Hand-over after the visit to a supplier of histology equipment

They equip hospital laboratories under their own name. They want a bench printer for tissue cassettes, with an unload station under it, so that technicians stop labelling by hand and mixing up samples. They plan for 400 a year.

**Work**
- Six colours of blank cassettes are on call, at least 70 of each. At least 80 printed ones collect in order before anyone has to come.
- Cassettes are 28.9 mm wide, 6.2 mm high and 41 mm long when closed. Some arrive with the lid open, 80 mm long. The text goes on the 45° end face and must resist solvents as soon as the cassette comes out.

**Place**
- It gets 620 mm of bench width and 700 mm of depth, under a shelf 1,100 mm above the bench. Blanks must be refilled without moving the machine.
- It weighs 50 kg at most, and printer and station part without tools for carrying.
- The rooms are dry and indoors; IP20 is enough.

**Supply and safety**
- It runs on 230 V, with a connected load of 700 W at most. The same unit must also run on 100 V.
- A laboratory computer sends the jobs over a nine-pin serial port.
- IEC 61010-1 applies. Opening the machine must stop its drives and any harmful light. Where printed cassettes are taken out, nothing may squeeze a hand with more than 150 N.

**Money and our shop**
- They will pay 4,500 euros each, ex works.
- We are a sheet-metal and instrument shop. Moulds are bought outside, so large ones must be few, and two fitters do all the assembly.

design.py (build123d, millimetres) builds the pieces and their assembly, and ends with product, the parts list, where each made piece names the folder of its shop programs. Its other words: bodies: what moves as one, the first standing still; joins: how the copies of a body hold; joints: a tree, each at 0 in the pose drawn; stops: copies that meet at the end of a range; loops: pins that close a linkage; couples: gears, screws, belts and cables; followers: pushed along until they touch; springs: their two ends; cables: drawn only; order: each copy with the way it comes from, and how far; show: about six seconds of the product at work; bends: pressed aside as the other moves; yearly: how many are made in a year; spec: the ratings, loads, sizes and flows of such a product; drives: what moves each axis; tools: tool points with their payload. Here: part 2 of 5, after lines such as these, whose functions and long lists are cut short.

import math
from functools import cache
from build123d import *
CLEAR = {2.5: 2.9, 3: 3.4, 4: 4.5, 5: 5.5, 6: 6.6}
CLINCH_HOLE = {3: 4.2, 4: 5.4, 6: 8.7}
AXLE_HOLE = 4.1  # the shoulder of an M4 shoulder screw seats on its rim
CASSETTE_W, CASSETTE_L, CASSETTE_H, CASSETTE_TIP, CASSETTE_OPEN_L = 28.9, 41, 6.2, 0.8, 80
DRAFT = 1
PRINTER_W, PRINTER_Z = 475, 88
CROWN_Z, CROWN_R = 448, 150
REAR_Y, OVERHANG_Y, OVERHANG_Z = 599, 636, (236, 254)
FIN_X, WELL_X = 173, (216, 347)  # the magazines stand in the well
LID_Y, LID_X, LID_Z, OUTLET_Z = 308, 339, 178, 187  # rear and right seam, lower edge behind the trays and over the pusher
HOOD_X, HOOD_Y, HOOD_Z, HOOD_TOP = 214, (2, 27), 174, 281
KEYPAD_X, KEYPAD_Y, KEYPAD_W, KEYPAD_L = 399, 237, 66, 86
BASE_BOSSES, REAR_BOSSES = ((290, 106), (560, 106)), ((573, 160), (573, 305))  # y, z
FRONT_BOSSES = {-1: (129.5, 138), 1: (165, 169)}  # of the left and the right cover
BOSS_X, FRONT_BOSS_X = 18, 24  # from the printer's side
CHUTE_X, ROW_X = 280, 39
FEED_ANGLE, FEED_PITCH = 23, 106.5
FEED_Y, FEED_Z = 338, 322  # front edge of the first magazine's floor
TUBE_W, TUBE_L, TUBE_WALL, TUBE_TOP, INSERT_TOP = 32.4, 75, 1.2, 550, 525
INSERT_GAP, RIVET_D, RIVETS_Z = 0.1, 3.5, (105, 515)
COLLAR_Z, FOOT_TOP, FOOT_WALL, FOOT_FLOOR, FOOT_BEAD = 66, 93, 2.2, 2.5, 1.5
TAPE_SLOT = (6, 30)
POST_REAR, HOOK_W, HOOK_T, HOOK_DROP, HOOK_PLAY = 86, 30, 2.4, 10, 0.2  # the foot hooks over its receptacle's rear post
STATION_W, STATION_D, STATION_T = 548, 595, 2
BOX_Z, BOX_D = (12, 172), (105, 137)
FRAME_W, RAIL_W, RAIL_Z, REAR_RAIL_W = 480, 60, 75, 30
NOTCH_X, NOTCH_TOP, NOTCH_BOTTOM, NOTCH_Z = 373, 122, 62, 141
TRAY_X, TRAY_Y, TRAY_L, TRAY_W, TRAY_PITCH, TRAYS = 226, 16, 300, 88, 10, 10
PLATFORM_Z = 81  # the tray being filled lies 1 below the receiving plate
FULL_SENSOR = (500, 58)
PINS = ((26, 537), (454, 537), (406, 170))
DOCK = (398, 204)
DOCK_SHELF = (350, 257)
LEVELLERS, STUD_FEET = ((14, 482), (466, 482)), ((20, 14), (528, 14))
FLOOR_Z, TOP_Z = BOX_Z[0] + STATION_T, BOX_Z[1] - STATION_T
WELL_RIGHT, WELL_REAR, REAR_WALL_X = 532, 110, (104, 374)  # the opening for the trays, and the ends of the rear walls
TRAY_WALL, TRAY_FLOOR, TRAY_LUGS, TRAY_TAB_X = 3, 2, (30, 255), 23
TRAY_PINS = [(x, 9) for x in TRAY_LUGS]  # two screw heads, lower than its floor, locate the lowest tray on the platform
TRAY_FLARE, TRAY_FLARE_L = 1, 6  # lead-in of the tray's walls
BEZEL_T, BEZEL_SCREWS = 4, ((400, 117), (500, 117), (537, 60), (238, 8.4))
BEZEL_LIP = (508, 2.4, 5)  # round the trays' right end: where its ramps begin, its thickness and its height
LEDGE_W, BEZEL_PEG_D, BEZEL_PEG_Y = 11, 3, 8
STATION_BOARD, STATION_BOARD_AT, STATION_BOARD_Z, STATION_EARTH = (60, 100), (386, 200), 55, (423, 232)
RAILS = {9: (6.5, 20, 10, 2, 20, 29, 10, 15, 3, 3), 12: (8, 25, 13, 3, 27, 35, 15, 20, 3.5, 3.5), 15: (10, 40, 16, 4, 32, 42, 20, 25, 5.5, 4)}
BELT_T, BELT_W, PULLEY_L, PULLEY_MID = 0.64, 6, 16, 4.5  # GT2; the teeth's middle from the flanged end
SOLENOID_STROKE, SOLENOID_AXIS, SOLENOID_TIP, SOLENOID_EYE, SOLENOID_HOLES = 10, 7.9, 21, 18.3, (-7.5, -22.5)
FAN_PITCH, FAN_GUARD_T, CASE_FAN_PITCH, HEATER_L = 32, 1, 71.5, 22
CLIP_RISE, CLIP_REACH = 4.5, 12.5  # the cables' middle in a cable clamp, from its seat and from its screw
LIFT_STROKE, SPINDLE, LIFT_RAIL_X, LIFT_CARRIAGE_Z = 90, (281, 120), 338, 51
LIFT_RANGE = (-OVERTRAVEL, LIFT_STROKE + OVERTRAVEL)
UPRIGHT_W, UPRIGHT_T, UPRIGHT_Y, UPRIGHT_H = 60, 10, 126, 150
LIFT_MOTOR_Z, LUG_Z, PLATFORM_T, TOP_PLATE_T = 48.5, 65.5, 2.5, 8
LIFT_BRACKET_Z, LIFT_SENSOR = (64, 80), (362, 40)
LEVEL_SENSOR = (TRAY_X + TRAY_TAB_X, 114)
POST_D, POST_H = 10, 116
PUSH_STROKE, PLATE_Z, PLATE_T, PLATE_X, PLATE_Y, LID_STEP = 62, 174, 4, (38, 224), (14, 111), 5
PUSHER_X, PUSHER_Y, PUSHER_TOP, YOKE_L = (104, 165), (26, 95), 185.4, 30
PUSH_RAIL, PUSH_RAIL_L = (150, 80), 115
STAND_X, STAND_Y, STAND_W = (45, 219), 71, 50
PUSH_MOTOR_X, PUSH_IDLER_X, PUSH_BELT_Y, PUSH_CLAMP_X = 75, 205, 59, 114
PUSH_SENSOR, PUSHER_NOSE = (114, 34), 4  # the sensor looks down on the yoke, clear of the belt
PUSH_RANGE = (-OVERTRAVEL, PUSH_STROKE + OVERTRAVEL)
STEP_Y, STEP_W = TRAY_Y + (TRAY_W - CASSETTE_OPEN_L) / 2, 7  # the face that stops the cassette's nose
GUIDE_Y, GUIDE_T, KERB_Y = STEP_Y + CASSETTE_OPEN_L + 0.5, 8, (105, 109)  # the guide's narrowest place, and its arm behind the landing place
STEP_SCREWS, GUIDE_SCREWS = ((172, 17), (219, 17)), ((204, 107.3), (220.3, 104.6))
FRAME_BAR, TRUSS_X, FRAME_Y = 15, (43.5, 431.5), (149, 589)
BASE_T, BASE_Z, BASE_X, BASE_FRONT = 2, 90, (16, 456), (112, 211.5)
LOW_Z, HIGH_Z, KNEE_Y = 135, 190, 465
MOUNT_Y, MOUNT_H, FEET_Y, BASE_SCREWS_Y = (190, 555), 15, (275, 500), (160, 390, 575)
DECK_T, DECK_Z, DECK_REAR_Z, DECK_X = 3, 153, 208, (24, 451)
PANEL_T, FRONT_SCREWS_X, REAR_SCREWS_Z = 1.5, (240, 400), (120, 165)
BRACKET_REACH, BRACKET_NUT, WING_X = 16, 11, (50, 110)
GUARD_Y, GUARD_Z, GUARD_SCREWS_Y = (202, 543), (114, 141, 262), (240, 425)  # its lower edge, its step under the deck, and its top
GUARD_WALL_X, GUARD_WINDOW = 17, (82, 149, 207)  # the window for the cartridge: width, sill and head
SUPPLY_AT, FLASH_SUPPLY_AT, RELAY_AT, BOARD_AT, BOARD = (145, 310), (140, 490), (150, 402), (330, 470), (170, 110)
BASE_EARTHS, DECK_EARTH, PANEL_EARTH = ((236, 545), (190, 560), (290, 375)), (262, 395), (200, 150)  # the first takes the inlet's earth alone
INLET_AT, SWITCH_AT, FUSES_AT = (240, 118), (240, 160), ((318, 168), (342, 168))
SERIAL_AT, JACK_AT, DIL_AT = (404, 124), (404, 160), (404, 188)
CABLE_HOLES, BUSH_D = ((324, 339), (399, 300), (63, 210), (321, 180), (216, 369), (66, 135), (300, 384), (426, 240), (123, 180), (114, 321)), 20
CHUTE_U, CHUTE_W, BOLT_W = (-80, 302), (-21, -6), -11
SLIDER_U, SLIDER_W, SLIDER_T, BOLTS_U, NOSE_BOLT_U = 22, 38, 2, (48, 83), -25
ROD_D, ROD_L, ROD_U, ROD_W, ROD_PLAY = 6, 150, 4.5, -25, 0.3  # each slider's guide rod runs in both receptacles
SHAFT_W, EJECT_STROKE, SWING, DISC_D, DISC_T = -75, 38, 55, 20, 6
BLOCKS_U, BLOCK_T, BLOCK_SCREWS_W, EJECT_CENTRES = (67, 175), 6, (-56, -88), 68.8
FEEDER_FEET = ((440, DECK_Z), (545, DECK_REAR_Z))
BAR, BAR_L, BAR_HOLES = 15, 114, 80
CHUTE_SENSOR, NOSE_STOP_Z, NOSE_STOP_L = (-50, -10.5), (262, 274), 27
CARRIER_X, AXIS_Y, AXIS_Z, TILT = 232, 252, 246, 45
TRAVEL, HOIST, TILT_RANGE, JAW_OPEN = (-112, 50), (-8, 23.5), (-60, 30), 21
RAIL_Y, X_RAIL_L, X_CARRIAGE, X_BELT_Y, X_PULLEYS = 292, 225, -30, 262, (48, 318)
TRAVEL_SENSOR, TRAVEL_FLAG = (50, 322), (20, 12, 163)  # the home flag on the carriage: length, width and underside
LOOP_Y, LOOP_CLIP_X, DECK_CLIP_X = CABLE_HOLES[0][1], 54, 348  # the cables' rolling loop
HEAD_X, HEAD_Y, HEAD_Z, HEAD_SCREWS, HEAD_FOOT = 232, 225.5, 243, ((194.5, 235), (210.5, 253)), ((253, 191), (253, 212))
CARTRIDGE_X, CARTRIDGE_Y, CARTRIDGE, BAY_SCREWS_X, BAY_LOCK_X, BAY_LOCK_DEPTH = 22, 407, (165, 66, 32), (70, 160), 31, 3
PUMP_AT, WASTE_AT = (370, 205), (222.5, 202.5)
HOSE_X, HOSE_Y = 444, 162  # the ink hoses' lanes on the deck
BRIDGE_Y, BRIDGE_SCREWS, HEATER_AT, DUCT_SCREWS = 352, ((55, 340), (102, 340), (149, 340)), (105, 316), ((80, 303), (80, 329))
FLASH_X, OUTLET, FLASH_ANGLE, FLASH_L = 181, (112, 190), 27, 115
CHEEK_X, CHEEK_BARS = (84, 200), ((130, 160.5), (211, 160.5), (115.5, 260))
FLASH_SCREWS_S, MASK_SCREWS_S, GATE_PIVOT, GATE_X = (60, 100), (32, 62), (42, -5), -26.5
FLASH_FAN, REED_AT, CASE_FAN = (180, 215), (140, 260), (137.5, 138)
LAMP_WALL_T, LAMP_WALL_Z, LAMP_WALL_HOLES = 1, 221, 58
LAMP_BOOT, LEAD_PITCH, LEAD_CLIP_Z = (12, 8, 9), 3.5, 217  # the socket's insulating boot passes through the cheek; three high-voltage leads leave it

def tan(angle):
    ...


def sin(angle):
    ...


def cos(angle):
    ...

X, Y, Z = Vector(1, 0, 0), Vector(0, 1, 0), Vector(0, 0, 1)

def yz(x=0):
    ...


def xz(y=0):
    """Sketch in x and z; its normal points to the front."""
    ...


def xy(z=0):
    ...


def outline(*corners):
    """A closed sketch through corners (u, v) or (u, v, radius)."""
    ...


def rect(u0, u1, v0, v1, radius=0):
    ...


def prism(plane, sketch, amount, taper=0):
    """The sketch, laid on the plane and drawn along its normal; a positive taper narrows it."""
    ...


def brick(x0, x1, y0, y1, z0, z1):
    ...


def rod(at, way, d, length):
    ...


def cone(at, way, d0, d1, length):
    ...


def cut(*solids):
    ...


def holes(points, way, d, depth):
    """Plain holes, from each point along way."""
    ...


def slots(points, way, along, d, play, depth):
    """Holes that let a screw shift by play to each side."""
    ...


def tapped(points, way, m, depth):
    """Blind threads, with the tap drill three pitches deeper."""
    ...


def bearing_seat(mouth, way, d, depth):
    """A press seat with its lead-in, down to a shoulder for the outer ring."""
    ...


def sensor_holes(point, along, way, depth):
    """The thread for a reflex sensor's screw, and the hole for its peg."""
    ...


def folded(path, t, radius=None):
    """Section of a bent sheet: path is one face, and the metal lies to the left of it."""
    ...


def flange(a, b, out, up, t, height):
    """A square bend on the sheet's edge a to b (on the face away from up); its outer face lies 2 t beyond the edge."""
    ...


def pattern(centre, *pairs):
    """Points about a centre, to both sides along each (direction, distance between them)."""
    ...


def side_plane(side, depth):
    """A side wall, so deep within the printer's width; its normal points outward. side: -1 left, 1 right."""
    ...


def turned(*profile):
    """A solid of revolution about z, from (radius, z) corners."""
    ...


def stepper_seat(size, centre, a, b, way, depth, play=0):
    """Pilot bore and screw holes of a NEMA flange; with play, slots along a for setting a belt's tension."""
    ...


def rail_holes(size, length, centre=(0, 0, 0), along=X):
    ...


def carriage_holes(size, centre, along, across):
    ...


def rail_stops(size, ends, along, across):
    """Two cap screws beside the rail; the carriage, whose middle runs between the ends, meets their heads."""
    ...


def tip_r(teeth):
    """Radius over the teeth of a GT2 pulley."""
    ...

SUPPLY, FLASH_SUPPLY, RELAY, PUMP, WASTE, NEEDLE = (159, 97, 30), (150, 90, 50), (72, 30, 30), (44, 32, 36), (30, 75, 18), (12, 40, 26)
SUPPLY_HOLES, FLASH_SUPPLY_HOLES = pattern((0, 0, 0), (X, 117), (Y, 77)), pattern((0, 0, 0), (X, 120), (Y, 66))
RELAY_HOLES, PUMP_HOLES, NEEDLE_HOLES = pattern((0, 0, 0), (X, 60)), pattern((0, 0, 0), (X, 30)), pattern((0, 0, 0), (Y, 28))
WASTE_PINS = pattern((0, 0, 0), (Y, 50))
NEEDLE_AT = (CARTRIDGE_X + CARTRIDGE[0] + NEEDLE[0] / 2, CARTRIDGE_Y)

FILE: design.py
def make_waste_tray():
    """It lies under the nozzles, over two screw heads, and lifts out through the open lid."""
    width, length, height = WASTE
    with BuildPart() as tray:
        add(prism(xy(), rect(-width / 2, width / 2, -length / 2, length / 2, 3), height))
        cut(prism(xy(height), rect(1.5 - width / 2, width / 2 - 1.5, 1.5 - length / 2, length / 2 - 1.5, 1.5), -4))  # down to the felt
        holes(WASTE_PINS, Z, 6, 3.5)
    return tray.part


def make_head():
    with BuildPart() as head:
        add([brick(-6, 6, -40, -4, -18, 19), brick(-4, 4, -4, 0, -14, 8), rod((0, -30, 19), Z, 3, 6)])
        holes([(6, y - HEAD_Y, z - HEAD_Z) for y, z in HEAD_SCREWS], -X, 3, 7)
    return head.part


def make_lamp():
    with BuildPart() as lamp:
        add([rod((6, y, 0), X, 8, 94) for y in (-8, 8)])
        add(Solid.revolve(Face(Wire.make_circle(4, Plane((100, -8, 0), z_dir=X))), 180, Axis((100, 0, 0), Z)))
    return lamp.part


LAMP_SCREWS = pattern((0, 0, 0), (Z, 16))


def make_lamp_socket():
    with BuildPart() as socket:
        add(prism(yz(0), rect(-16, 16, -12, 12, 6), 18))
        add(brick(0, -LAMP_BOOT[2], -LAMP_BOOT[0] / 2, LAMP_BOOT[0] / 2, -LAMP_BOOT[1] / 2, LAMP_BOOT[1] / 2))
        holes([(6, y, 0) for y in (-8, 8)], X, 8, 12)
        holes(LAMP_SCREWS, X, 3, 7)
    return socket.part


GLASS = (120, 34, 2)


def make_glass():
    with BuildPart() as glass:
        Box(*GLASS)
    return glass.part


def make_glass_seat():
    with BuildPart() as seat:
        Box(2, GLASS[1] + 3, GLASS[2] + 3)
        Box(*GLASS, mode=Mode.SUBTRACT)
    return seat.part


def make_rubber_mount():
    with BuildPart() as mount:
        add([rod((0, 0, 0), Z, 15, MOUNT_H), rod((0, 0, 0), -Z, 4, 10)])
        holes([(0, 0, MOUNT_H)], -Z, 4, 4)
    return mount.part


FEET = {"Levelling foot": (38, 8, 6, 22), "Stud foot": (10, 5, 6, 20), "Printer foot": (22, PRINTER_Z - RAIL_Z, 4, 8), "Lid buffer": (15, 10, 4, 10)}


def make_foot(d, height, m, stud):
    """A foot that stands on z = 0, with its threaded stud."""
    with BuildPart() as foot:
        add(turned((0, 0), (d / 2, 0, 1), (d / 2, height, 2), (m / 2, height), (m / 2, height + stud), (0, height + stud)))
    return foot.part


DOCK_SCREWS = pattern((0, 0, 0), (X, 32), (Y, 28))


def make_dock_half(plug):
    """Blind-mate connector: the plug stands on its flange, the socket floats in its flange over the plug."""
    with BuildPart() as half:
        add(brick(-23, 23, -18, 18, 0, 2))
        if plug:
            add(brick(-19, 19, -6, 6, -4, 12))
        else:
            add(brick(-22, 22, -9, 9, -10, 8))
            cut(brick(-19.2, 19.2, -6.2, 6.2, -10, -3))
        holes(DOCK_SCREWS, Z, CLEAR[3], 2)
    return half.part


PANEL_PARTS = {"Mains inlet": (27.5, 20, 24), "Mains switch": (22.2, 30.2, 24), "Serial socket": (11, 20, 12), "DIL switch": (10, 18, 8)}  # cut-out and depth


def make_panel_part(name):
    """Snap-in part of the rear panel; its bezel lies on z = 0."""
    w, h, depth = PANEL_PARTS[name]
    with BuildPart() as part:
        add([brick(-w / 2 - 2, w / 2 + 2, -h / 2 - 2, h / 2 + 2, 0, 2.5), brick(0.1 - w / 2, w / 2 - 0.1, 0.1 - h / 2, h / 2 - 0.1, -depth, 0)])
        add([brick(-2, 2, side * (h / 2 - 1), side * (h / 2 + 0.4), -PANEL_T - 2, -PANEL_T) for side in (-1, 1)])  # catches
        if name == "Mains switch":
            add(prism(yz(-8), outline((-11, 2), (11, 2), (11, 7), (0, 4), (-11, 3)), 16))
        else:
            cut(brick(2 - w / 2, w / 2 - 2, 2 - h / 2, h / 2 - 2, -depth * 0.6, 2.5))
        if name == "Mains inlet":  # IEC 60320 C14
            add([brick(x - 1, x + 1, y - 2, y + 2, -depth * 0.7, -2) for x, y in ((-7, -2), (7, -2), (0, 2))])
    return part.part


def make_round_panel_part(d, depth, proud):
    """Fuse holder or jack, with its catch behind the panel."""
    with BuildPart() as part:
        add([rod((0, 0, 0), Z, d + 3, proud), rod((0, 0, 0), -Z, d - 0.2, depth), rod((0, 0, -PANEL_T), -Z, d + 0.8, 2)])
        holes([(0, 0, proud)], -Z, 3.5, 2)
    return part.part


KEYS = [(14, 31 - 20.5 * k) for k in range(4)] + [(-16, -10), (-16, -30.5)]
DISPLAY = (-16, 31)


def make_keypad():
    with BuildPart() as keypad:
        add(prism(xy(), rect(-KEYPAD_W / 2, KEYPAD_W / 2, -KEYPAD_L / 2, KEYPAD_L / 2, 6), 1))
        add([prism(xy(1), rect(x - 9, x + 9, y - 8, y + 8, 3), 0.6) for x, y in KEYS])
        add([rod((-23, y, 1), Z, 2.5, 0.4) for y in (14, 6)])  # two lamps
        add(brick(-3, 3, -2, 2, -7, 0))  # tail
        cut(Pos(*DISPLAY, 0.4) * make_display())
    return keypad.part


def make_display():
    with BuildPart() as display:
        add(prism(xy(), rect(-9, 9, -6.5, 6.5, 2), 0.6))
    return display.part


def make_reed_switch():
    with BuildPart() as switch:
        add(brick(-12, 12, -4, 10, 0, 4))
        holes(pattern((0, 0, 0), (X, 16)), Z, CLEAR[3], 4)
    return switch.part


def cassette_corners():
    """Side view, from the nose: the print face slopes at 45 degrees."""
    return [(0, 0), (CASSETTE_L, 0), (CASSETTE_L, CASSETTE_H), (CASSETTE_H - CASSETTE_TIP, CASSETTE_H), (0, CASSETTE_TIP)]


def make_cassette():
    with BuildPart() as cassette:
        add(prism(yz(-CASSETTE_W / 2), outline(*cassette_corners()), CASSETTE_W))
        cut(*[brick(-11, 11, y, y + 1.5, CASSETTE_H - 1, CASSETTE_H) for y in range(16, 38, 4)])
    return cassette.part


def make_stack(count):
    """The cassettes that lie on the lowest one of a magazine."""
    rise = CASSETTE_H / cos(FEED_ANGLE)
    lay = lambda u, w, k: (u * cos(FEED_ANGLE) - w * sin(FEED_ANGLE), u * sin(FEED_ANGLE) + w * cos(FEED_ANGLE) + k * rise)
    nose, tail, tail_top, brow, _ = cassette_corners()
    rear = [lay(*corner, k) for k in range(1, count) for corner in (tail, tail_top)]
    front = [lay(*corner, k) for k in range(1, count) for corner in (nose, brow)]
    with BuildPart() as stack:
        add(prism(yz(-CASSETTE_W / 2), outline(*rear, *front[::-1]), CASSETTE_W))
    return stack.part


# ---- Unload station: shell and frame
def on(z, points):
    return [Vector(*tuple(p)[:2], z) for p in points]


def shifted(points, x, y, z):
    return [p + Vector(x, y, z) for p in points]


def grip_notch(grow=0):
    top, bottom = NOTCH_TOP / 2 + grow / 2, NOTCH_BOTTOM / 2 + grow / 2
    lean = (top - bottom) / (BOX_Z[1] - NOTCH_Z)
    return outline((NOTCH_X - top - 10 * lean, BOX_Z[1] + 10 - grow), (NOTCH_X - bottom, NOTCH_Z - grow, 4), (NOTCH_X + bottom, NOTCH_Z - grow, 4), (NOTCH_X + top + 10 * lean, BOX_Z[1] + 10 - grow))


def make_station_shell():
    with BuildPart() as shell:
        add(prism(xy(BOX_Z[0]), folded([(0, BOX_D[0]), (0, 0), (STATION_W, 0), (STATION_W, BOX_D[1])], STATION_T), BOX_Z[1] - BOX_Z[0]))
        cut(prism(xz(4), grip_notch(), 5))
    return shell.part


INSIDE_X = (STATION_T, STATION_W - STATION_T)
UPRIGHT_SCREWS = pattern((LIFT_RAIL_X, UPRIGHT_Y + UPRIGHT_T / 2, 0), (X, 36))
STAND_SCREWS = pattern((0, 0, 0), (Y, 30))
STAND_FEET = [p for x in STAND_X for p in shifted(STAND_SCREWS, x, STAND_Y, 0)]


def make_station_floor():
    (x0, x1), (y0, y1), t = INSIDE_X, BOX_D, STATION_T
    with BuildPart() as floor:
        add(prism(xy(BOX_Z[0]), outline((x0, t, t), (x1, t, t), (x1, y1), (230, y1), (230, y0, 4), (x0, y0)), t))
        holes(on(BOX_Z[0], [*UPRIGHT_SCREWS, *STAND_FEET]), Z, CLEAR[4], t)
        holes(on(BOX_Z[0], [FULL_SENSOR]), Z, CLEAR[5], t)
        holes(on(BOX_Z[0], STUD_FEET), Z, CLINCH_HOLE[6], t)
    return floor.part


def make_left_wall():
    with BuildPart() as wall:
        add(brick(INSIDE_X[0], REAR_WALL_X[0], BOX_D[0] - STATION_T, BOX_D[0], FLOOR_Z, TOP_Z))
    return wall.part


WALL_HOLE = (399, 39)  # for cables


def make_right_wall():
    with BuildPart() as wall:
        add(brick(REAR_WALL_X[1], INSIDE_X[1], BOX_D[1] - STATION_T, BOX_D[1], FLOOR_Z, TOP_Z))
        holes([(WALL_HOLE[0], BOX_D[1], WALL_HOLE[1])], -Y, BUSH_D, STATION_T)
    return wall.part


def make_left_top():
    t, x, y = STATION_T, PLATE_X[0] - 2, PLATE_Y[0] - 2
    with BuildPart() as top:
        add(prism(xy(TOP_Z), outline((t, t, t), (TRAY_X + 20, t), (TRAY_X + 20, y + 1), (x, y + 1, 2), (x, BOX_D[0]), (t, BOX_D[0])), t))
        holes(on(TOP_Z, BEZEL_SCREWS[3:]), Z, CLINCH_HOLE[3], t)
    return top.part


def make_right_top():
    t, x = STATION_T, INSIDE_X[1]
    with BuildPart() as top:
        add(prism(xy(TOP_Z), outline((WELL_RIGHT, t), (x, t, t), (x, BOX_D[1]), (REAR_WALL_X[1], BOX_D[1]), (REAR_WALL_X[1], WELL_REAR), (WELL_RIGHT, WELL_REAR)), t))
        holes(on(TOP_Z, BEZEL_SCREWS[:3]), Z, CLINCH_HOLE[3], t)
    return top.part


RAIL_FOOT = 45
STATION_BOARD_HOLES = pattern((0, 0, 0), (X, STATION_BOARD[0] - 8), (Y, STATION_BOARD[1] - 8))


def rail_features(k):
    holes(on(RAIL_Z, [PINS[k]]), -Z, CLEAR[5], STATION_T)
    holes(on(BOX_Z[0], [PINS[k]]), Z, 12, STATION_T)  # for the driver
    holes(on(BOX_Z[0], [LEVELLERS[k]]), Z, CLINCH_HOLE[6], STATION_T)


def make_left_rail():
    with BuildPart() as rail:
        add(prism(xz(STATION_D), folded([(RAIL_W, RAIL_Z), (0, RAIL_Z), (0, BOX_Z[0]), (RAIL_FOOT, BOX_Z[0])], STATION_T), STATION_D - BOX_D[0]))
        rail_features(0)
    return rail.part


def make_right_rail():
    with BuildPart() as rail:
        add(prism(xz(STATION_D), folded([(FRAME_W - RAIL_FOOT, BOX_Z[0]), (FRAME_W, BOX_Z[0]), (FRAME_W, RAIL_Z), (DOCK_SHELF[0], RAIL_Z)], STATION_T), STATION_D - BOX_D[1]))
        cut(brick(0, FRAME_W - RAIL_W, DOCK_SHELF[1], STATION_D, 60, 80))
        rail_features(1)
        holes(on(RAIL_Z, [PINS[2]]), -Z, CLEAR[5], STATION_T)
        cut(brick(DOCK[0] - 19.5, DOCK[0] + 19.5, DOCK[1] - 6.5, DOCK[1] + 6.5, 60, 80))
        holes(shifted(DOCK_SCREWS, *DOCK, RAIL_Z), -Z, CLINCH_HOLE[3], STATION_T)
        holes(on(RAIL_Z, [STATION_EARTH]), -Z, 4, STATION_T)
        holes(shifted(STATION_BOARD_HOLES, *STATION_BOARD_AT, RAIL_Z), -Z, CLINCH_HOLE[3], STATION_T)
    return rail.part


def make_rear_rail():
    t, y = STATION_T, STATION_D - REAR_RAIL_W
    with BuildPart() as rail:
        add(prism(yz(RAIL_W), folded([(y, BOX_Z[0]), (STATION_D, BOX_Z[0]), (STATION_D, RAIL_Z), (y, RAIL_Z)], t), FRAME_W - 2 * RAIL_W))
        add(brick(t, FRAME_W - t, STATION_D - t, STATION_D, BOX_Z[0] + 2 * t + 1, RAIL_Z - 2 * t - 1))  # the web closes the side rails' ends
    return rail.part


PIN_PROFILE = ((9, 0), (9, 3.5), (8.5, 4), (5, 4), (5, 26), (2, 34))  # radius, height


def make_centring_pin():
    with BuildPart() as pin:
        add(turned((0, 0), *PIN_PROFILE, (0, PIN_PROFILE[-1][1])))
        tapped([(0, 0, 0)], Z, 5, 10)
    return pin.part


def bezel_front():
    """The front rail's underside, from the left: it rises at the corners and follows the grip notch."""
    top, low, rim, floor = BOX_Z[1], BOX_Z[1] - 2.5, NOTCH_TOP / 2 + 1, NOTCH_BOTTOM / 2 + 1
    return [(TRAY_X - 40, top), (TRAY_X + 28, top), (TRAY_X + 36, low), (NOTCH_X - rim, low), (NOTCH_X - floor, NOTCH_Z - 3), (NOTCH_X + floor, NOTCH_Z - 3), (NOTCH_X + rim, low),
            (WELL_RIGHT - 34, low), (WELL_RIGHT - 26, top), (STATION_W + 40, top)]


def bezel_pegs():
    """Under the middle of each level stretch of the front rail."""
    corners = bezel_front()[2:8]
    return [Vector((a[0] + b[0]) / 2, BEZEL_PEG_Y, a[1]) for a, b in zip(corners[::2], corners[1::2])]


def make_bezel_ledge():
    """A strip behind the shell's front wall: the bezel's rail lies on it, and is pegged to it."""
    (x0, z), *notch, (x1, _) = bezel_front()[2:8]
    with BuildPart() as ledge:
        add(prism(xz(STATION_T), folded([(x1 - 4, z), *notch[::-1], (x0 + 4, z)], STATION_T), -LEDGE_W))
        slots(bezel_pegs(), -Z, X, BEZEL_PEG_D + 0.2, 1, STATION_T)
    return ledge.part


def make_bezel():
    """The grey rim of the tray well."""
    top, left, right, rear, end = BOX_Z[1], TRAY_X + 1, WELL_RIGHT + 11.5, WELL_REAR + 13, REAR_WALL_X[1] + 2
    front, inner_x, (y0, y1) = STATION_T + 0.2, TRAY_X + TRAY_L + 1.2, (TRAY_Y - 1.2, TRAY_Y + TRAY_W + 1.2)
    with BuildPart() as bezel:
        add(prism(xz(TRAY_Y), folded(bezel_front(), BEZEL_T, 2), TRAY_Y))
        add(brick(end - 5, STATION_W, TRAY_Y, rear + 5, top, top + BEZEL_T))
        (start, t, height), rim = BEZEL_LIP, top + BEZEL_T
        add(prism(xz(rear), outline((start, rim), (STATION_W, rim), (STATION_W, rim + height), (start + 2 * height, rim + height, 3)), rear))
        cut(prism(xy(rim), rect(start - 10, right - t - 0.4, front + t + 0.4, rear - t - 0.4, 2), height + 1, -DRAFT))
        plan = outline((left, front, 2), (right, front, 4), (right, rear, 4), (end, rear, 2), (end, y1, 2), (inner_x, y1, 1), (inner_x, y0, 1), (left, y0, 2))
        add(prism(xy(NOTCH_Z - 4), plan, 45, 0.6), mode=Mode.INTERSECT)
        add([cone(peg, -Z, BEZEL_PEG_D, BEZEL_PEG_D - 0.3, 4) for peg in bezel_pegs()])
        holes(on(top, BEZEL_SCREWS), Z, CLEAR[3], BEZEL_T)
        holes(on(top + 2, BEZEL_SCREWS), Z, 6.2, 2)
    return bezel.part


def tray_room():
    """Walls and floor have a lead-in at the open end."""
    front = [(-TRAY_FLARE_L, TRAY_WALL - 2 * TRAY_FLARE), (TRAY_FLARE_L, TRAY_WALL), (TRAY_L - TRAY_WALL, TRAY_WALL, 1)]
    room = prism(xy(TRAY_FLOOR), outline(*front, *[(x, TRAY_W - y, *radius) for x, y, *radius in front[::-1]]), TRAY_PITCH, -DRAFT)
    mouth = prism(xy(TRAY_FLOOR), outline(*front[:2], *[(x, TRAY_W - y) for x, y in front[1::-1]]), -1)
    return room.fuse(mouth.split(Plane((3, 0, TRAY_FLOOR), z_dir=(-1, 0, 4)), Keep.TOP))


TRAY_RIM = [(x, edge, way) for x in TRAY_LUGS for edge, way in ((0, 1), (TRAY_W, -1))]


def tray_notches():
    return [brick(x - 4.3, x + 4.3, edge - way, edge + way * 1.75, 0, 2.8) for x, edge, way in TRAY_RIM]


def make_tray():
    """Open at the pusher's end. Lugs on the rim enter notches in the tray above."""
    with BuildPart() as tray:
        add(prism(xy(), rect(0, TRAY_L, 0, TRAY_W, 1.5), TRAY_PITCH, DRAFT))
        cut(tray_room())
        add([brick(x - 4, x + 4, edge + way * 0.25, edge + way * 1.55, TRAY_PITCH, TRAY_PITCH + 2.6) for x, edge, way in TRAY_RIM])
        cut(*tray_notches())
        add(brick(TRAY_TAB_X - 1, TRAY_TAB_X + 1, TRAY_W - 1, TRAY_W + 5.5, 0, 3))  # for the level sensor
        holes(on(0, TRAY_PINS), Z, 6, TRAY_FLOOR)
        holes([(FULL_SENSOR[0] - TRAY_X, FULL_SENSOR[1] - TRAY_Y, 0)], Z, 26, TRAY_FLOOR)
    return tray.part


# ---- Tray lift
UPRIGHT_X, UPRIGHT_TOP = LIFT_RAIL_X - UPRIGHT_W / 2, FLOOR_Z + UPRIGHT_H
LIFT_RAIL_AT = Vector(LIFT_RAIL_X, UPRIGHT_Y, FLOOR_Z + UPRIGHT_H / 2)
LIFT_STOP = rail_stops(15, [(LIFT_RAIL_X, UPRIGHT_Y, LIFT_CARRIAGE_Z + LIFT_RANGE[0])], Z, X)
LIFT_BRACKET_SCREWS = [Vector(UPRIGHT_X, UPRIGHT_Y + UPRIGHT_T / 2, z) for z in LIFT_BRACKET_Z]
WEB_Y = UPRIGHT_Y - RAILS[15][2] - PLATFORM_T
PLATFORM_SCREWS = carriage_holes(15, (LIFT_RAIL_X, WEB_Y, LIFT_CARRIAGE_Z), Z, X)
LIFT_NUT_SCREWS = pattern((*SPINDLE, LUG_Z), (X, 16))
LIFT_BRACKET_T, PLATFORM_PINS = 3, [(TRAY_X + x, TRAY_Y + y) for x, y in TRAY_PINS]
LEVEL_SCREWS = pattern((LEVEL_SENSOR[0], LEVEL_SENSOR[1] + 4, 0), (X, 17))


def make_lift_upright():
    with BuildPart() as upright:
        add(brick(UPRIGHT_X, UPRIGHT_X + UPRIGHT_W, UPRIGHT_Y, UPRIGHT_Y + UPRIGHT_T, FLOOR_Z, UPRIGHT_TOP))
        tapped(on(FLOOR_Z, UPRIGHT_SCREWS), Z, 4, 10)
        tapped(on(UPRIGHT_TOP, UPRIGHT_SCREWS), -Z, 4, 10)
        tapped(LIFT_BRACKET_SCREWS, X, 3, 8)
        holes(rail_holes(15, UPRIGHT_H, LIFT_RAIL_AT, Z), Y, 3, UPRIGHT_T)
        sensor_holes((LIFT_SENSOR[0], UPRIGHT_Y, LIFT_SENSOR[1] + 8), -Z, Y, UPRIGHT_T)
        holes(LIFT_STOP, Y, 5, UPRIGHT_T)
    return upright.part


def make_lift_bracket():
    (x, y), t = SPINDLE, LIFT_BRACKET_T
    with BuildPart() as bracket:
        add(brick(x - 21, x + 20.5, y - 21, y + 21, LIFT_MOTOR_Z, LIFT_MOTOR_Z + t))
        add(prism(xz(y + 21), folded([(x + 20, LIFT_MOTOR_Z), (UPRIGHT_X, LIFT_MOTOR_Z), (UPRIGHT_X, LIFT_BRACKET_Z[1] + 6)], t), 23))
        stepper_seat(17, (x, y, LIFT_MOTOR_Z), X, Y, Z, t)
        holes(LIFT_BRACKET_SCREWS, -X, CLEAR[3], t)
    return bracket.part


def make_platform():
    t, under, knee = PLATFORM_T, PLATFORM_Z - PLATFORM_T, LUG_Z + 2 * PLATFORM_T
    lug_x = (SPINDLE[0] - 13, SPINDLE[0] + 13)
    with BuildPart() as platform:
        add(prism(xy(under), rect(TRAY_X + 6, TRAY_X + TRAY_L - 6, TRAY_Y + 4, WEB_Y - 7.5, 5), t))
        add(prism(yz(lug_x[0]), folded([(WEB_Y - 10, under), (WEB_Y, under), (WEB_Y, knee)], t), LIFT_RAIL_X + 18 - lug_x[0]))
        add(brick(LIFT_RAIL_X - 18, LIFT_RAIL_X + 18, WEB_Y, WEB_Y + t, LIFT_CARRIAGE_Z - 16, knee))
        add(brick(LIFT_RAIL_X + 18, LIFT_SENSOR[0] + 6, WEB_Y, WEB_Y + t, LIFT_CARRIAGE_Z - 16, LIFT_SENSOR[1] + 10))  # flag for the lift sensor
        add(flange((lug_x[0], WEB_Y, knee), (lug_x[1], WEB_Y, knee), -Z, Y, t, SPINDLE[1] + 11 - WEB_Y))
        holes(PLATFORM_SCREWS, Y, CLEAR[3], t)
        holes([(*SPINDLE, LUG_Z)], Z, 9, t)
        holes(LIFT_NUT_SCREWS, Z, CLEAR[3], t)
        holes(on(under, [FULL_SENSOR]), Z, 26, t)
        holes(on(under, PLATFORM_PINS), Z, CLINCH_HOLE[3], t)
    return platform.part


def make_spindle_plate():
    with BuildPart() as plate:
        add(prism(xy(UPRIGHT_TOP), rect(LEVEL_SENSOR[0] - 14, UPRIGHT_X + UPRIGHT_W, WELL_REAR + 1, UPRIGHT_Y + UPRIGHT_T, 2), TOP_PLATE_T))
        bearing_seat((*SPINDLE, UPRIGHT_TOP + TOP_PLATE_T), -Z, 11, TOP_PLATE_T - 2)  # bearing 685
        holes(on(UPRIGHT_TOP, [SPINDLE]), Z, 9.5, TOP_PLATE_T)
        holes(on(UPRIGHT_TOP, UPRIGHT_SCREWS), Z, CLEAR[4], TOP_PLATE_T)
        holes(on(UPRIGHT_TOP, LEVEL_SCREWS), Z, 3, TOP_PLATE_T)
    return plate.part


def make_sensor_post():
    with BuildPart() as post:
        add(rod((0, 0, 0), Z, POST_D, POST_H))
        tapped([(0, 0, 0)], Z, 5, 10)
        tapped([(0, 0, POST_H)], -Z, 6, 10)
    return post.part


# ---- Unload pusher
PLATE_UNDER = PLATE_Z - PLATE_T
YOKE_X, YOKE_Z = PUSHER_X[0] + YOKE_L / 2, PLATE_UNDER - RAILS[9][2] - 2
PUSH_AXIS_Z = YOKE_Z - tip_r(20) - BELT_T
PUSH_WALL_Y = STAND_Y - STAND_W / 2
PUSH_STOPS = rail_stops(9, [(YOKE_X + end, PUSH_RAIL[1], PLATE_UNDER) for end in PUSH_RANGE], X, -Y)
PUSH_WALL_SCREWS_Z = (128, 146)
YOKE_SCREWS = carriage_holes(9, (YOKE_X, PUSH_RAIL[1], YOKE_Z), X, Y)
CLAMP_SCREWS = pattern((PUSH_CLAMP_X, PUSH_BELT_Y, 0), (Y, 13))
PUSHER_SCREWS = pattern((YOKE_X, 0, PUSHER_TOP - 3.2), (X, 18))


def countersunk(points, way, m, depth):
    """Holes for ISO 10642 heads, from the face at each point."""
    holes(points, way, CLEAR[m], depth)
    cut(*[cone(p, way, 2.24 * m + 0.2, 0, 1.12 * m + 0.1) for p in points])


def make_plate_stand():
    with BuildPart() as stand:
        add(brick(-5, 5, -STAND_W / 2, STAND_W / 2, FLOOR_Z, PLATE_UNDER))
        tapped(on(FLOOR_Z, STAND_SCREWS), Z, 4, 10)
        tapped(on(PLATE_UNDER, STAND_SCREWS), -Z, 4, 10)
        tapped([(0, -STAND_W / 2, z) for z in PUSH_WALL_SCREWS_Z], Y, 3, 7)
    return stand.part


def make_receiving_plate():
    with BuildPart() as plate:
        add(prism(xy(PLATE_UNDER), rect(*PLATE_X, *PLATE_Y, 2), PLATE_T))
        cut(*[prism(xy(PLATE_UNDER), rect(PUSHER_X[0] + PUSH_RANGE[0] - 3, PUSHER_X[0] + YOKE_L + PUSH_RANGE[1] + 3, y - 2, y + 2, 1.9), PLATE_T) for y in (PUSHER_Y[0] - 1, PUSHER_Y[1] + 1)])
        holes([*rail_holes(9, PUSH_RAIL_L, (*PUSH_RAIL, PLATE_UNDER)), *PUSH_STOPS], Z, 3, PLATE_T)
        holes(on(PLATE_UNDER, STEP_SCREWS + GUIDE_SCREWS), Z, CLEAR[3], PLATE_T)
        sensor_holes((*PUSH_SENSOR, PLATE_UNDER), -X, Z, PLATE_T)
        countersunk(on(PLATE_Z, STAND_FEET), -Z, 4, PLATE_T)
    return plate.part


def make_step_strip():
    """The step along the plate's front edge: it stops the nose where a cassette with its lid open lies in line with the tray."""
    with BuildPart() as strip:
        add(prism(xy(PLATE_Z), rect(PUSHER_X[1] - 3, PLATE_X[1], STEP_Y - STEP_W, STEP_Y, 2), LID_STEP))
        holes(on(PLATE_Z, STEP_SCREWS), Z, 3, LID_STEP)
    return strip.part


def make_guide_strip():
    """It stands higher than an open lid. Its arm catches a cassette that rebounds from the step, and its slope leads the tail into the tray."""
    x, (near, far), start, root = PLATE_X[1], KERB_Y, FLASH_X - 11, FLASH_X + 18
    with BuildPart() as strip:
        add(prism(xy(PLATE_Z), outline((start, far, 1), (start, near, 1), (root, near), (x - 2, GUIDE_Y, 4), (x, GUIDE_Y, 0.5), (x, PLATE_Y[1], 1), (root + 2, PLATE_Y[1]), (root, far)), GUIDE_T))
        holes(on(PLATE_Z, GUIDE_SCREWS), Z, 3, GUIDE_T)
    return strip.part


def make_pusher():
    with BuildPart() as pusher:
        add(brick(*PUSHER_X, *PUSHER_Y, PLATE_Z + 0.4, PUSHER_TOP))
        cut(brick(PUSHER_X[1] - PUSHER_NOSE, PUSHER_X[1], *PUSHER_Y, PLATE_Z + LID_STEP + 0.4, PUSHER_TOP))  # the nose passes under the tray above
        for y, way in zip(PUSHER_Y, (Y, -Y)):
            tapped(shifted(PUSHER_SCREWS, 0, y, 0), way, 3, 7)
    return pusher.part


def make_yoke():
    y0, y1 = PUSHER_Y[0] - 2, PUSHER_Y[1] + 2
    with BuildPart() as yoke:
        add(prism(yz(PUSHER_X[0]), folded([(y0, PUSHER_TOP + 0.6), (y0, YOKE_Z), (y1, YOKE_Z), (y1, PUSHER_TOP + 0.6)], 2), YOKE_L))
        holes(PUSHER_SCREWS, Y, CLEAR[3], 100)
        holes(YOKE_SCREWS, Z, CLEAR[3], 2)
        holes(on(YOKE_Z, CLAMP_SCREWS), Z, CLINCH_HOLE[3], 2)
    return yoke.part


def make_belt_clamp():
    with BuildPart() as clamp:
        add(prism(xy(), rect(-7, 7, -10, 10, 2), 2))
        holes(shifted(CLAMP_SCREWS, -PUSH_CLAMP_X, -PUSH_BELT_Y, 0), Z, CLEAR[3], 2)
    return clamp.part


def make_pusher_wall():
    x0, x1, low, high = STAND_X[0] - 5, STAND_X[1] + 5, YOKE_Z - 1, PUSH_AXIS_Z + 16
    with BuildPart() as wall:
        add(prism(xz(PUSH_WALL_Y), outline((x0, 122, 2), (x1, 122, 2), (x1, low, 2), (PUSH_MOTOR_X + 18, low, 2), (PUSH_MOTOR_X + 18, high, 2), (x0, high, 2)), 3))
        stepper_seat(11, (PUSH_MOTOR_X, PUSH_WALL_Y, PUSH_AXIS_Z), X, Z, -Y, 3, play=1)
        holes([(PUSH_IDLER_X, PUSH_WALL_Y, PUSH_AXIS_Z)], -Y, AXLE_HOLE, 3)
        holes([(x, PUSH_WALL_Y, z) for x in STAND_X for z in PUSH_WALL_SCREWS_Z], -Y, CLEAR[3], 3)
    return wall.part


def make_board(size, holes_at):
    with BuildPart() as board:
        add(prism(xy(), rect(-size[0] / 2, size[0] / 2, -size[1] / 2, size[1] / 2, 2), 1.6))
        holes(holes_at, Z, 3.2, 1.6)
    return board.part


def make_station_board():
    return make_board(STATION_BOARD, STATION_BOARD_HOLES)


# ---- Printer's frame, each member along y from its own start
BRACE_L = (HIGH_Z - LOW_Z) / sin(45)
HIGH_Y = KNEE_Y + HIGH_Z - LOW_Z
MITRE = FRAME_BAR / 2 * tan(22.5)

MEMBERS = {  # length on the middle line, and the mitres at start and end
    "Bottom rail": (FRAME_Y[1] - FRAME_Y[0], 0, 0), "Low rail": (KNEE_Y + MITRE - FRAME_Y[0], 0, -22.5), "Brace": (BRACE_L, 22.5, 22.5),
    "High rail": (FRAME_Y[1] - HIGH_Y - MITRE, -22.5, 0), "Short post": (LOW_Z - BASE_Z - 2 * FRAME_BAR, 0, 0), "Tall post": (HIGH_Z - BASE_Z - 2 * FRAME_BAR, 0, 0),
    "Front member": (TRUSS_X[1] - TRUSS_X[0] - FRAME_BAR, 0, 0), "Rear member": (TRUSS_X[1] - TRUSS_X[0] - FRAME_BAR, 0, 0)}
MEMBER_TAPS = {  # places along the member that are tapped M4
    "Bottom rail": [y - FRAME_Y[0] for y in FEET_Y + BASE_SCREWS_Y], "Low rail": [MOUNT_Y[0] - FRAME_Y[0]], "High rail": [MOUNT_Y[1] - HIGH_Y - MITRE],
    "Tall post": [z - BASE_Z - FRAME_BAR for z in REAR_SCREWS_Z], "Front member": [x - TRUSS_X[0] - FRAME_BAR / 2 for x in FRONT_SCREWS_X]}


def make_member(name):
    length, start, end = MEMBERS[name]
    h = FRAME_BAR / 2
    with BuildPart() as member:
        add(prism(yz(-h), outline((-h * tan(start), -h), (length - h * tan(end), -h), (length + h * tan(end), h), (h * tan(start), h)), FRAME_BAR))
        if name in MEMBER_TAPS:
            holes([(0, y, h) for y in MEMBER_TAPS[name]], -Z, 4, FRAME_BAR)
        if name == "Low rail":
            holes([(-h, y - FRAME_Y[0], 0) for y in GUARD_SCREWS_Y], X, 4, FRAME_BAR)
    return member.part


def make_bottom_rail():
    return make_member("Bottom rail")


def make_low_rail():
    return make_member("Low rail")


def make_brace():
    return make_member("Brace")


def make_high_rail():
    return make_member("High rail")


def make_short_post():
    return make_member("Short post")


def make_tall_post():
    return make_member("Tall post")


def make_front_member():
    return make_member("Front member")


def make_rear_member():
    return make_member("Rear member")


BOARD_HOLES = pattern((0, 0, 0), (X, BOARD[0] - 10), (Y, BOARD[1] - 10)) + pattern((0, 0, 0), (Y, BOARD[1] - 10))
BRACKET_X = (BOSS_X + BRACKET_NUT, PRINTER_W - BOSS_X - BRACKET_NUT)
BASE_BRACKETS = [(x, y) for x in BRACKET_X for y, _ in BASE_BOSSES]
REAR_BRACKETS = [(x, z) for x in BRACKET_X for _, z in REAR_BOSSES]
FRONT_BRACKETS = [Vector(side_plane(side, FRONT_BOSS_X + BRACKET_NUT).origin.X, y - BRACKET_REACH, z) for side, (y, z) in FRONT_BOSSES.items()]
SUPPLY_SCREWS, FLASH_SUPPLY_SCREWS = shifted(SUPPLY_HOLES, *SUPPLY_AT, PRINTER_Z), shifted(FLASH_SUPPLY_HOLES, *FLASH_SUPPLY_AT, PRINTER_Z)
RELAY_SCREWS = shifted(RELAY_HOLES, *RELAY_AT, PRINTER_Z)


def make_controller_board():
    return make_board(BOARD, BOARD_HOLES)


def make_base_plate():
    (x0, x1), (y, x), front = BASE_X, BASE_FRONT, FRAME_Y[0] - PANEL_T
    with BuildPart() as base:
        add(prism(xy(PRINTER_Z), outline((x0, y, 2), (x, y, 2), (x, front, 2), (x1, front, 4), (x1, FRAME_Y[1], 2), (x0, FRAME_Y[1], 2)), BASE_T))
        holes(on(PRINTER_Z, [(x, y) for x in TRUSS_X for y in FEET_Y + BASE_SCREWS_Y] + BASE_BRACKETS + FLASH_SUPPLY_SCREWS), Z, CLEAR[4], BASE_T)
        holes(SUPPLY_SCREWS + RELAY_SCREWS, Z, CLEAR[3], BASE_T)
        holes(on(PRINTER_Z, PINS[2:]), Z, 10.4, BASE_T)  # one pin locates, the second keeps it from turning, the third only leads it down
        slots(on(PRINTER_Z, PINS[:1]), Z, (Vector(PINS[2]) - Vector(PINS[0])).normalized(), 10.4, 2.5, BASE_T)
        cut(prism(xy(PRINTER_Z), rect(PINS[1][0] - 8, x1 + 10, PINS[1][1] - 8, PINS[1][1] + 8, 6), BASE_T))
        holes(shifted(BOARD_HOLES, *BOARD_AT, PRINTER_Z), Z, CLINCH_HOLE[3], BASE_T)
        cut(brick(DOCK[0] - 22.3, DOCK[0] + 22.3, DOCK[1] - 9.3, DOCK[1] + 9.3, 80, 100))
        holes(shifted(DOCK_SCREWS, *DOCK, PRINTER_Z), Z, CLINCH_HOLE[3], BASE_T)
        holes(on(PRINTER_Z, BASE_EARTHS), Z, 4, BASE_T)
    return base.part


def make_front_panel():
    (y, x), t = BASE_FRONT, PANEL_T
    with BuildPart() as panel:
        add(prism(xy(BASE_Z), folded([(BASE_X[0], y), (x, y), (x, FRAME_Y[0] - t), (BASE_X[1], FRAME_Y[0] - t)], t), LID_Z + 6 - BASE_Z))
        cut(brick(0, x + 8, 0, 200, HOOD_Z - 4, 200))
        holes([(x, FRAME_Y[0], LOW_Z - FRAME_BAR / 2) for x in FRONT_SCREWS_X] + FRONT_BRACKETS, -Y, CLEAR[4], t)
    return panel.part


GUARD_X, GUARD_SCREWS = TRUSS_X[0] - FRAME_BAR / 2 - PANEL_T, [(y, LOW_Z - FRAME_BAR / 2) for y in GUARD_SCREWS_Y]


def make_door_guard():
    """A wall behind the ink door, which the operator opens: it shuts off the wiring, the drives and the flash, and lets only the cartridge through."""
    (y0, y1), (low, knee, top), (width, sill, head), t = GUARD_Y, GUARD_Z, GUARD_WINDOW, PANEL_T
    with BuildPart() as guard:
        add(prism(xz(y1), folded([(GUARD_WALL_X, top), (GUARD_WALL_X, knee), (GUARD_X, knee), (GUARD_X, low)], t), y1 - y0))
        cut(prism(yz(GUARD_WALL_X), outline((y0, head), (y0 + 90, top), (y0, top)), t))  # under the lid's skirt
        cut(prism(yz(GUARD_WALL_X), rect(CARTRIDGE_Y - width / 2, CARTRIDGE_Y + width / 2, sill, head, 4), t))
        holes(across(GUARD_SCREWS, GUARD_X), X, CLEAR[4], t)
    return guard.part


REAR_SCREWS = [(x, z) for x in TRUSS_X for z in REAR_SCREWS_Z]
PANEL_AT = {"Mains inlet": INLET_AT, "Mains switch": SWITCH_AT, "Serial socket": SERIAL_AT, "DIL switch": DIL_AT}
CASE_FAN_SCREWS = pattern((CASE_FAN[0], FRAME_Y[1], CASE_FAN[1]), (X, CASE_FAN_PITCH), (Z, CASE_FAN_PITCH))
REAR_VENTS = ((95, 108, 10, 4), (306, 104, 6, 3), (306, 186, 6, 2))  # x, z, columns, rows


def make_rear_panel():
    """Its two wings reach up into the covers, and carry their upper brackets."""
    y, t, top, tip = FRAME_Y[1], PANEL_T, OVERHANG_Z[0] - 6, REAR_BOSSES[1][1] + 10
    left = [(WING_X[1], top, 4), (WING_X[0], tip, 4), (20, tip, 2), (20, PRINTER_Z, 2)]
    through = lambda points, d: holes([(x, y, z) for x, z in points], Y, d, t)
    with BuildPart() as panel:
        add(prism(xz(y + t), outline(*left, *[(PRINTER_W - x, z, r) for x, z, r in left[::-1]]), t))
        add(prism(yz(WELL_X[0] + 2), folded([(OVERHANG_Y - 4, CROWN_Z - 8), (OVERHANG_Y - 4, OVERHANG_Z[1] + 4), (y, OVERHANG_Z[0] + 2), (y, 200)], t), WELL_X[1] - WELL_X[0] - 4))
        through(REAR_SCREWS + REAR_BRACKETS, CLEAR[4])
        holes(CASE_FAN_SCREWS, Y, CLEAR[4], t)
        through(FUSES_AT, 12.5)
        through([JACK_AT], 6.2)
        through([PANEL_EARTH], 4)
        for name, (x, z) in PANEL_AT.items():
            w, h, _ = PANEL_PARTS[name]
            cut(brick(x - w / 2, x + w / 2, y, y + t, z - h / 2, z + h / 2))
        cut(*[brick(x + 9 * i, x + 9 * i + 4, y, y + t, z + 16 * j, z + 16 * j + 12) for x, z, columns, rows in REAR_VENTS for i in range(columns) for j in range(rows)])
    return panel.part


def make_cover_bracket():
    """One leg lies on the boss at x = 0, the other on the base or a panel at z = 0."""
    with BuildPart() as bracket:
        add(prism(xz(8), folded([(0, BRACKET_REACH + 6), (0, 0), (BRACKET_NUT + 7, 0)], 2), 16))
        holes([(0, 0, BRACKET_REACH)], X, CLEAR[4], 2)
        holes([(BRACKET_NUT, 0, 0)], Z, CLINCH_HOLE[4], 2)
    return bracket.part


MOUNTS = [Vector(x, y, z) for x in TRUSS_X for y, z in zip(MOUNT_Y, (DECK_Z, DECK_REAR_Z))]
X_RAIL_AT = Vector(CARRIER_X + X_CARRIAGE + sum(TRAVEL) / 2, RAIL_Y, DECK_Z)
X_STOPS = rail_stops(12, [(CARRIER_X + X_CARRIAGE + end, RAIL_Y, DECK_Z) for end in TRAVEL], X, Y)
FLASH_MID = (CHEEK_X[0] + 2 + CHEEK_X[1]) / 2
BAR_SCREWS = pattern((0, 0, 0), (X, BAR_HOLES))
DECK_BAR_SCREWS = [p for x, y, z in [(CHUTE_X, y, z) for y, z in FEEDER_FEET] + [(FLASH_MID, y, DECK_Z) for y, _ in CHEEK_BARS[:2]] for p in shifted(BAR_SCREWS, x, y, z)]
BAY_SCREWS = [p for x in BAY_SCREWS_X for p in pattern((x, CARTRIDGE_Y, DECK_Z), (Y, CARTRIDGE[1] + 21))]
FLASH = Pos(FLASH_X, *OUTLET) * Rot(FLASH_ANGLE, 0, 0)
GATE_AXIS = (FLASH * Pos(GATE_X, *GATE_PIVOT)).position
GATE_ARM = GATE_AXIS.Z - DECK_Z - SOLENOID_AXIS
GATE_SOLENOID = Pos(GATE_AXIS.X + 7, GATE_AXIS.Y + SOLENOID_EYE, DECK_Z) * Rot(0, 0, -90)
GATE_SOLENOID_SCREWS = [(GATE_SOLENOID * Pos(x, 0, 0)).position for x in SOLENOID_HOLES]
UNIT_SCREWS = shifted(PUMP_HOLES, *PUMP_AT, DECK_Z) + shifted(NEEDLE_HOLES, *NEEDLE_AT, DECK_Z)
DECK_NUTS, DECK_CLIP = [*X_STOPS, *on(DECK_Z, HEAD_FOOT + BRIDGE_SCREWS)], Vector(DECK_CLIP_X, LOOP_Y - CLIP_REACH, DECK_Z)
HOSE_CLIPS = [(Vector(x, y, DECK_Z) - Z.cross(along) * CLIP_REACH, along) for x, y, along in ((260, CARTRIDGE_Y, -X), (400, CARTRIDGE_Y, X), (HOSE_X, 280, -Y), (290, HOSE_Y, -X))]  # screw, and way of the hose
WASTE_SCREWS = shifted(WASTE_PINS, *WASTE_AT, DECK_Z)


def make_deck():
    low, high, knee = DECK_Z - DECK_T, DECK_REAR_Z - DECK_T, KNEE_Y - MOUNT_H * tan(22.5)
    with BuildPart() as deck:
        add(prism(yz(DECK_X[0]), folded([(BASE_FRONT[0] + 4, low), (knee, low), (knee + high - low, high), (FRAME_Y[1] - 2, high)], DECK_T), DECK_X[1] - DECK_X[0]))
        cut(brick(BASE_FRONT[1] - 6, 500, 0, FRAME_Y[0] + 4, 100, 200))
        holes(MOUNTS + DECK_BAR_SCREWS, -Z, CLEAR[4], DECK_T)
        holes(GATE_SOLENOID_SCREWS + UNIT_SCREWS, -Z, CLEAR[3], DECK_T)
        holes([*rail_holes(12, X_RAIL_L, X_RAIL_AT), *BAY_SCREWS, *WASTE_SCREWS, DECK_CLIP, *[point for point, _ in HOSE_CLIPS]], -Z, 3, DECK_T)
        sensor_holes((*TRAVEL_SENSOR, DECK_Z), X, -Z, DECK_T)
        holes(DECK_NUTS, -Z, CLINCH_HOLE[4], DECK_T)
        holes([(X_PULLEYS[0], X_BELT_Y, DECK_Z)], -Z, AXLE_HOLE, DECK_T)
        holes(on(DECK_Z, [DECK_EARTH]), -Z, 4, DECK_T)
        stepper_seat(17, (X_PULLEYS[1], X_BELT_Y, DECK_Z), X, Y, -Z, DECK_T, play=1.5)
        holes(on(DECK_Z, CABLE_HOLES), -Z, BUSH_D, DECK_T)
    return deck.part


def make_cross_bar():
    with BuildPart() as bar:
        Box(BAR_L, BAR, BAR)
        for side in (-1, 1):
            tapped([(side * BAR_L / 2, 0, 0)], X * -side, 4, 9)
        holes(on(-BAR / 2, BAR_SCREWS), Z, 4, BAR)
        holes([(GATE_SOLENOID.position.X - FLASH_MID, -BAR / 2, 0)], Y, CLEAR[6], BAR)  # for the pin of the gate's solenoid
        holes(pattern((0, -BAR / 2, 0), (X, LAMP_WALL_HOLES)), Y, 3, BAR)
    return bar.part


# ---- Magazines, from the front edge of the floor
BORE_L = TUBE_L - 2 * TUBE_WALL
RIVETS, RIVET_GRIP = [Vector(0, BORE_L + TUBE_WALL, z) for z in RIVETS_Z], 2 * TUBE_WALL + INSERT_GAP


def floor_plane(w):
    """Parallel to the cassettes, w above the floor."""
    return Plane((0, 0, w / cos(FEED_ANGLE)), z_dir=(0, -sin(FEED_ANGLE), cos(FEED_ANGLE)))


def bore_sketch(grow, radius=0.6):
    half = TUBE_W / 2 - TUBE_WALL
    return rect(-half - grow, half + grow, -grow, BORE_L + grow, radius)


def foot_room():
    return prism(xy(COLLAR_Z), bore_sketch(0.35, 1.1), -80, 0.55).split(floor_plane(0), Keep.TOP)


def foot_hook():
    """A ribbed shelf over the receptacle's rear post, and a tongue behind it, with a lead-in."""
    root, y, top, low = BORE_L + TUBE_WALL + 1, POST_REAR + HOOK_PLAY, COLLAR_Z + HOOK_T, COLLAR_Z - HOOK_DROP
    shelf = prism(xy(COLLAR_Z), rect(-HOOK_W / 2, HOOK_W / 2, root, y + HOOK_T), HOOK_T, DRAFT)
    tongue = prism(xy(COLLAR_Z), rect(-HOOK_W / 2, HOOK_W / 2, y, y + HOOK_T), -HOOK_DROP, DRAFT)
    tongue = tongue.split(Plane((0, y + 1.2, low), z_dir=(0, 2, 1)), Keep.TOP)
    slope = Plane((0, y + HOOK_T - 0.2, top), z_dir=(0, 1, 1))
    ribs = [prism(xy(top - 0.1), rect(x - 0.8, x + 0.8, root, y + HOOK_T - 0.1), 12, DRAFT).split(slope, Keep.BOTTOM) for x in (-10, 0, 10)]
    return [shelf, tongue, *ribs]


def make_magazine_foot():
    half, (y0, y1) = TUBE_W / 2, TAPE_SLOT
    with BuildPart() as foot:
        add(prism(xy(COLLAR_Z), bore_sketch(0.35 + FOOT_WALL, 1.5), -80, 0.55).split(floor_plane(-FOOT_FLOOR), Keep.TOP))
        add(prism(xy(COLLAR_Z), bore_sketch(TUBE_WALL + FOOT_WALL + 0.1, 2), FOOT_TOP - COLLAR_Z, 0.55))
        add(prism(xy(COLLAR_Z), bore_sketch(TUBE_WALL + FOOT_WALL + FOOT_BEAD, 2.5), FOOT_BEAD, DRAFT))  # bead round the collar
        add(foot_hook())
        cut(prism(xy(COLLAR_Z), bore_sketch(TUBE_WALL + 0.05, 1.8), 30, -0.55), foot_room())
        # slot for the tape, and exit slots on both sides, as long as a cassette with its lid open
        ceiling = lambda y: y * tan(FEED_ANGLE) + (CASSETTE_H + 0.8) / cos(FEED_ANGLE)
        slot = outline((-0.1, -10), (BORE_L + 0.6, -10), (BORE_L + 0.1, ceiling(BORE_L + 0.1)), (0.1, ceiling(0.1)))
        cut(prism(yz(half - 1.6), slot, 5), prism(yz(1.6 - half), slot, -5))
        cut(prism(yz(half - 1.6), outline((y0 - 0.7, 0), (y1 + 0.7, 0), (y1, COLLAR_Z), (y1 + 0.35, 100), (y0 - 0.35, 100), (y0, COLLAR_Z)), 6))
    return foot.part


def tube_section():
    half = TUBE_W / 2
    return bore_sketch(TUBE_WALL, 1.8).cut(bore_sketch(0), rect(half - 3, half + 1, *TAPE_SLOT)).faces()[0]


def make_magazine_tube():
    with BuildPart() as tube:
        add(prism(xy(COLLAR_Z), tube_section(), TUBE_TOP - COLLAR_Z))
        holes(RIVETS, -Y, RIVET_D, TUBE_WALL)
    return tube.part


def insert_section():
    half, front, rear = CASSETTE_W / 2, 39.5, BORE_L - INSERT_GAP
    return folded([(-half, front), (half, front), (half, rear), (-half, rear)], TUBE_WALL, 0.6)


def make_magazine_insert():
    """It shortens the bore for closed cassettes. Two snap rivets hold it to the tube's rear wall, and are pulled to take it out."""
    with BuildPart() as insert:
        add(prism(xy(), insert_section(), INSERT_TOP).split(floor_plane(0), Keep.TOP))
        holes(RIVETS, -Y, RIVET_D, RIVET_GRIP)
    return insert.part


def make_snap_rivet():
    """Its head lies on z = 0; the pin that spreads its legs is pressed home."""
    r, grip = RIVET_D / 2 - 0.05, RIVET_GRIP
    with BuildPart() as rivet:
        add(turned((0, 1.6), (3.2, 1.6, 1), (3.2, 0), (r, 0), (r, -grip), (r + 0.45, -grip), (r - 0.5, -grip - 2.5), (0, -grip - 2.5)))
    return rivet.part


# ---- Feeder
FEED = Pos(CHUTE_X, FEED_Y, FEED_Z) * Rot(FEED_ANGLE, 0, 0)
STATIONS = [k * FEED_PITCH for k in range(3)]
BOLTS = [u + bolt for u in STATIONS for bolt in BOLTS_U]
SLIDERS = [u + SLIDER_U for u in STATIONS]
BLOCK_SCREWS = [(u + BLOCK_T / 2, w) for u in BLOCKS_U for w in BLOCK_SCREWS_W]
EJECT_MOTOR_W = SHAFT_W - EJECT_CENTRES
ZERO_SENSOR = Vector(26, 0, SHAFT_W)


def to_feed(y, z):
    """A point of the machine's side view, in u and w."""
    dy, dz = y - FEED_Y, z - FEED_Z
    return (dy * cos(FEED_ANGLE) + dz * sin(FEED_ANGLE), dz * cos(FEED_ANGLE) - dy * sin(FEED_ANGLE))


def across(points, x=0):
    return [Vector(x, *p) for p in points]


def rod_slots(t):
    """Room for the two guide rods of each pair of magazines."""
    slots(across([(u, ROD_W) for u in SLIDERS]), X, Y, ROD_D + 1.4, ROD_U, t)


def make_receptacle():
    """In the magazine's own frame: a sloping seat between two tall posts, relieved in the corners; the foot's hook grips the rear post, and the lobe below guides the sliders."""
    seat = lambda y, w: (y, y * tan(FEED_ANGLE) + w / cos(FEED_ANGLE))
    slope = lambda u, w: (u * cos(FEED_ANGLE) - w * sin(FEED_ANGLE), u * sin(FEED_ANGLE) + w * cos(FEED_ANGLE))
    front, rear, top, post, lobe = -2.3, BORE_L + 2.7, -FOOT_FLOOR, COLLAR_Z - 1, ROD_W - 6.5
    underside = [(*seat(-8, -19), 2), (*slope(SLIDER_U - 14, -19), 5.5), (*slope(SLIDER_U - 11, lobe), 3), (*slope(SLIDER_U + 11, lobe), 3), (*slope(SLIDER_U + 14, -19), 5.5), (*seat(POST_REAR, -19), 2)]
    with BuildPart() as receptacle:
        add(prism(yz(-18), outline(*underside, (POST_REAR, post, 1), (rear, post, 2), (*seat(rear, -10.5), 5.5), (*seat(rear - 13, -10.5), 5.5), seat(rear - 13, top),
                                   seat(front + 13, top), (*seat(front + 13, -10.5), 5.5), (*seat(front, -10.5), 5.5), (front - 0.4, post, 2), (-7, post, 2), (-7, 24), (-8, 12)), 36))
        holes(across([slope(u, BOLT_W) for u in BOLTS_U], -18), X, CLEAR[4], 36)
        holes(across([slope(SLIDER_U, BOLT_W)], -18), X, 8, 36)  # houses the return spring
        holes(across([slope(SLIDER_U + side * ROD_U, ROD_W) for side in (-1, 1)], -18), X, ROD_D + ROD_PLAY, 36)
    return receptacle.part


CHUTE_EYE = (CHUTE_SENSOR[0], CHUTE_SENSOR[1] + 8)
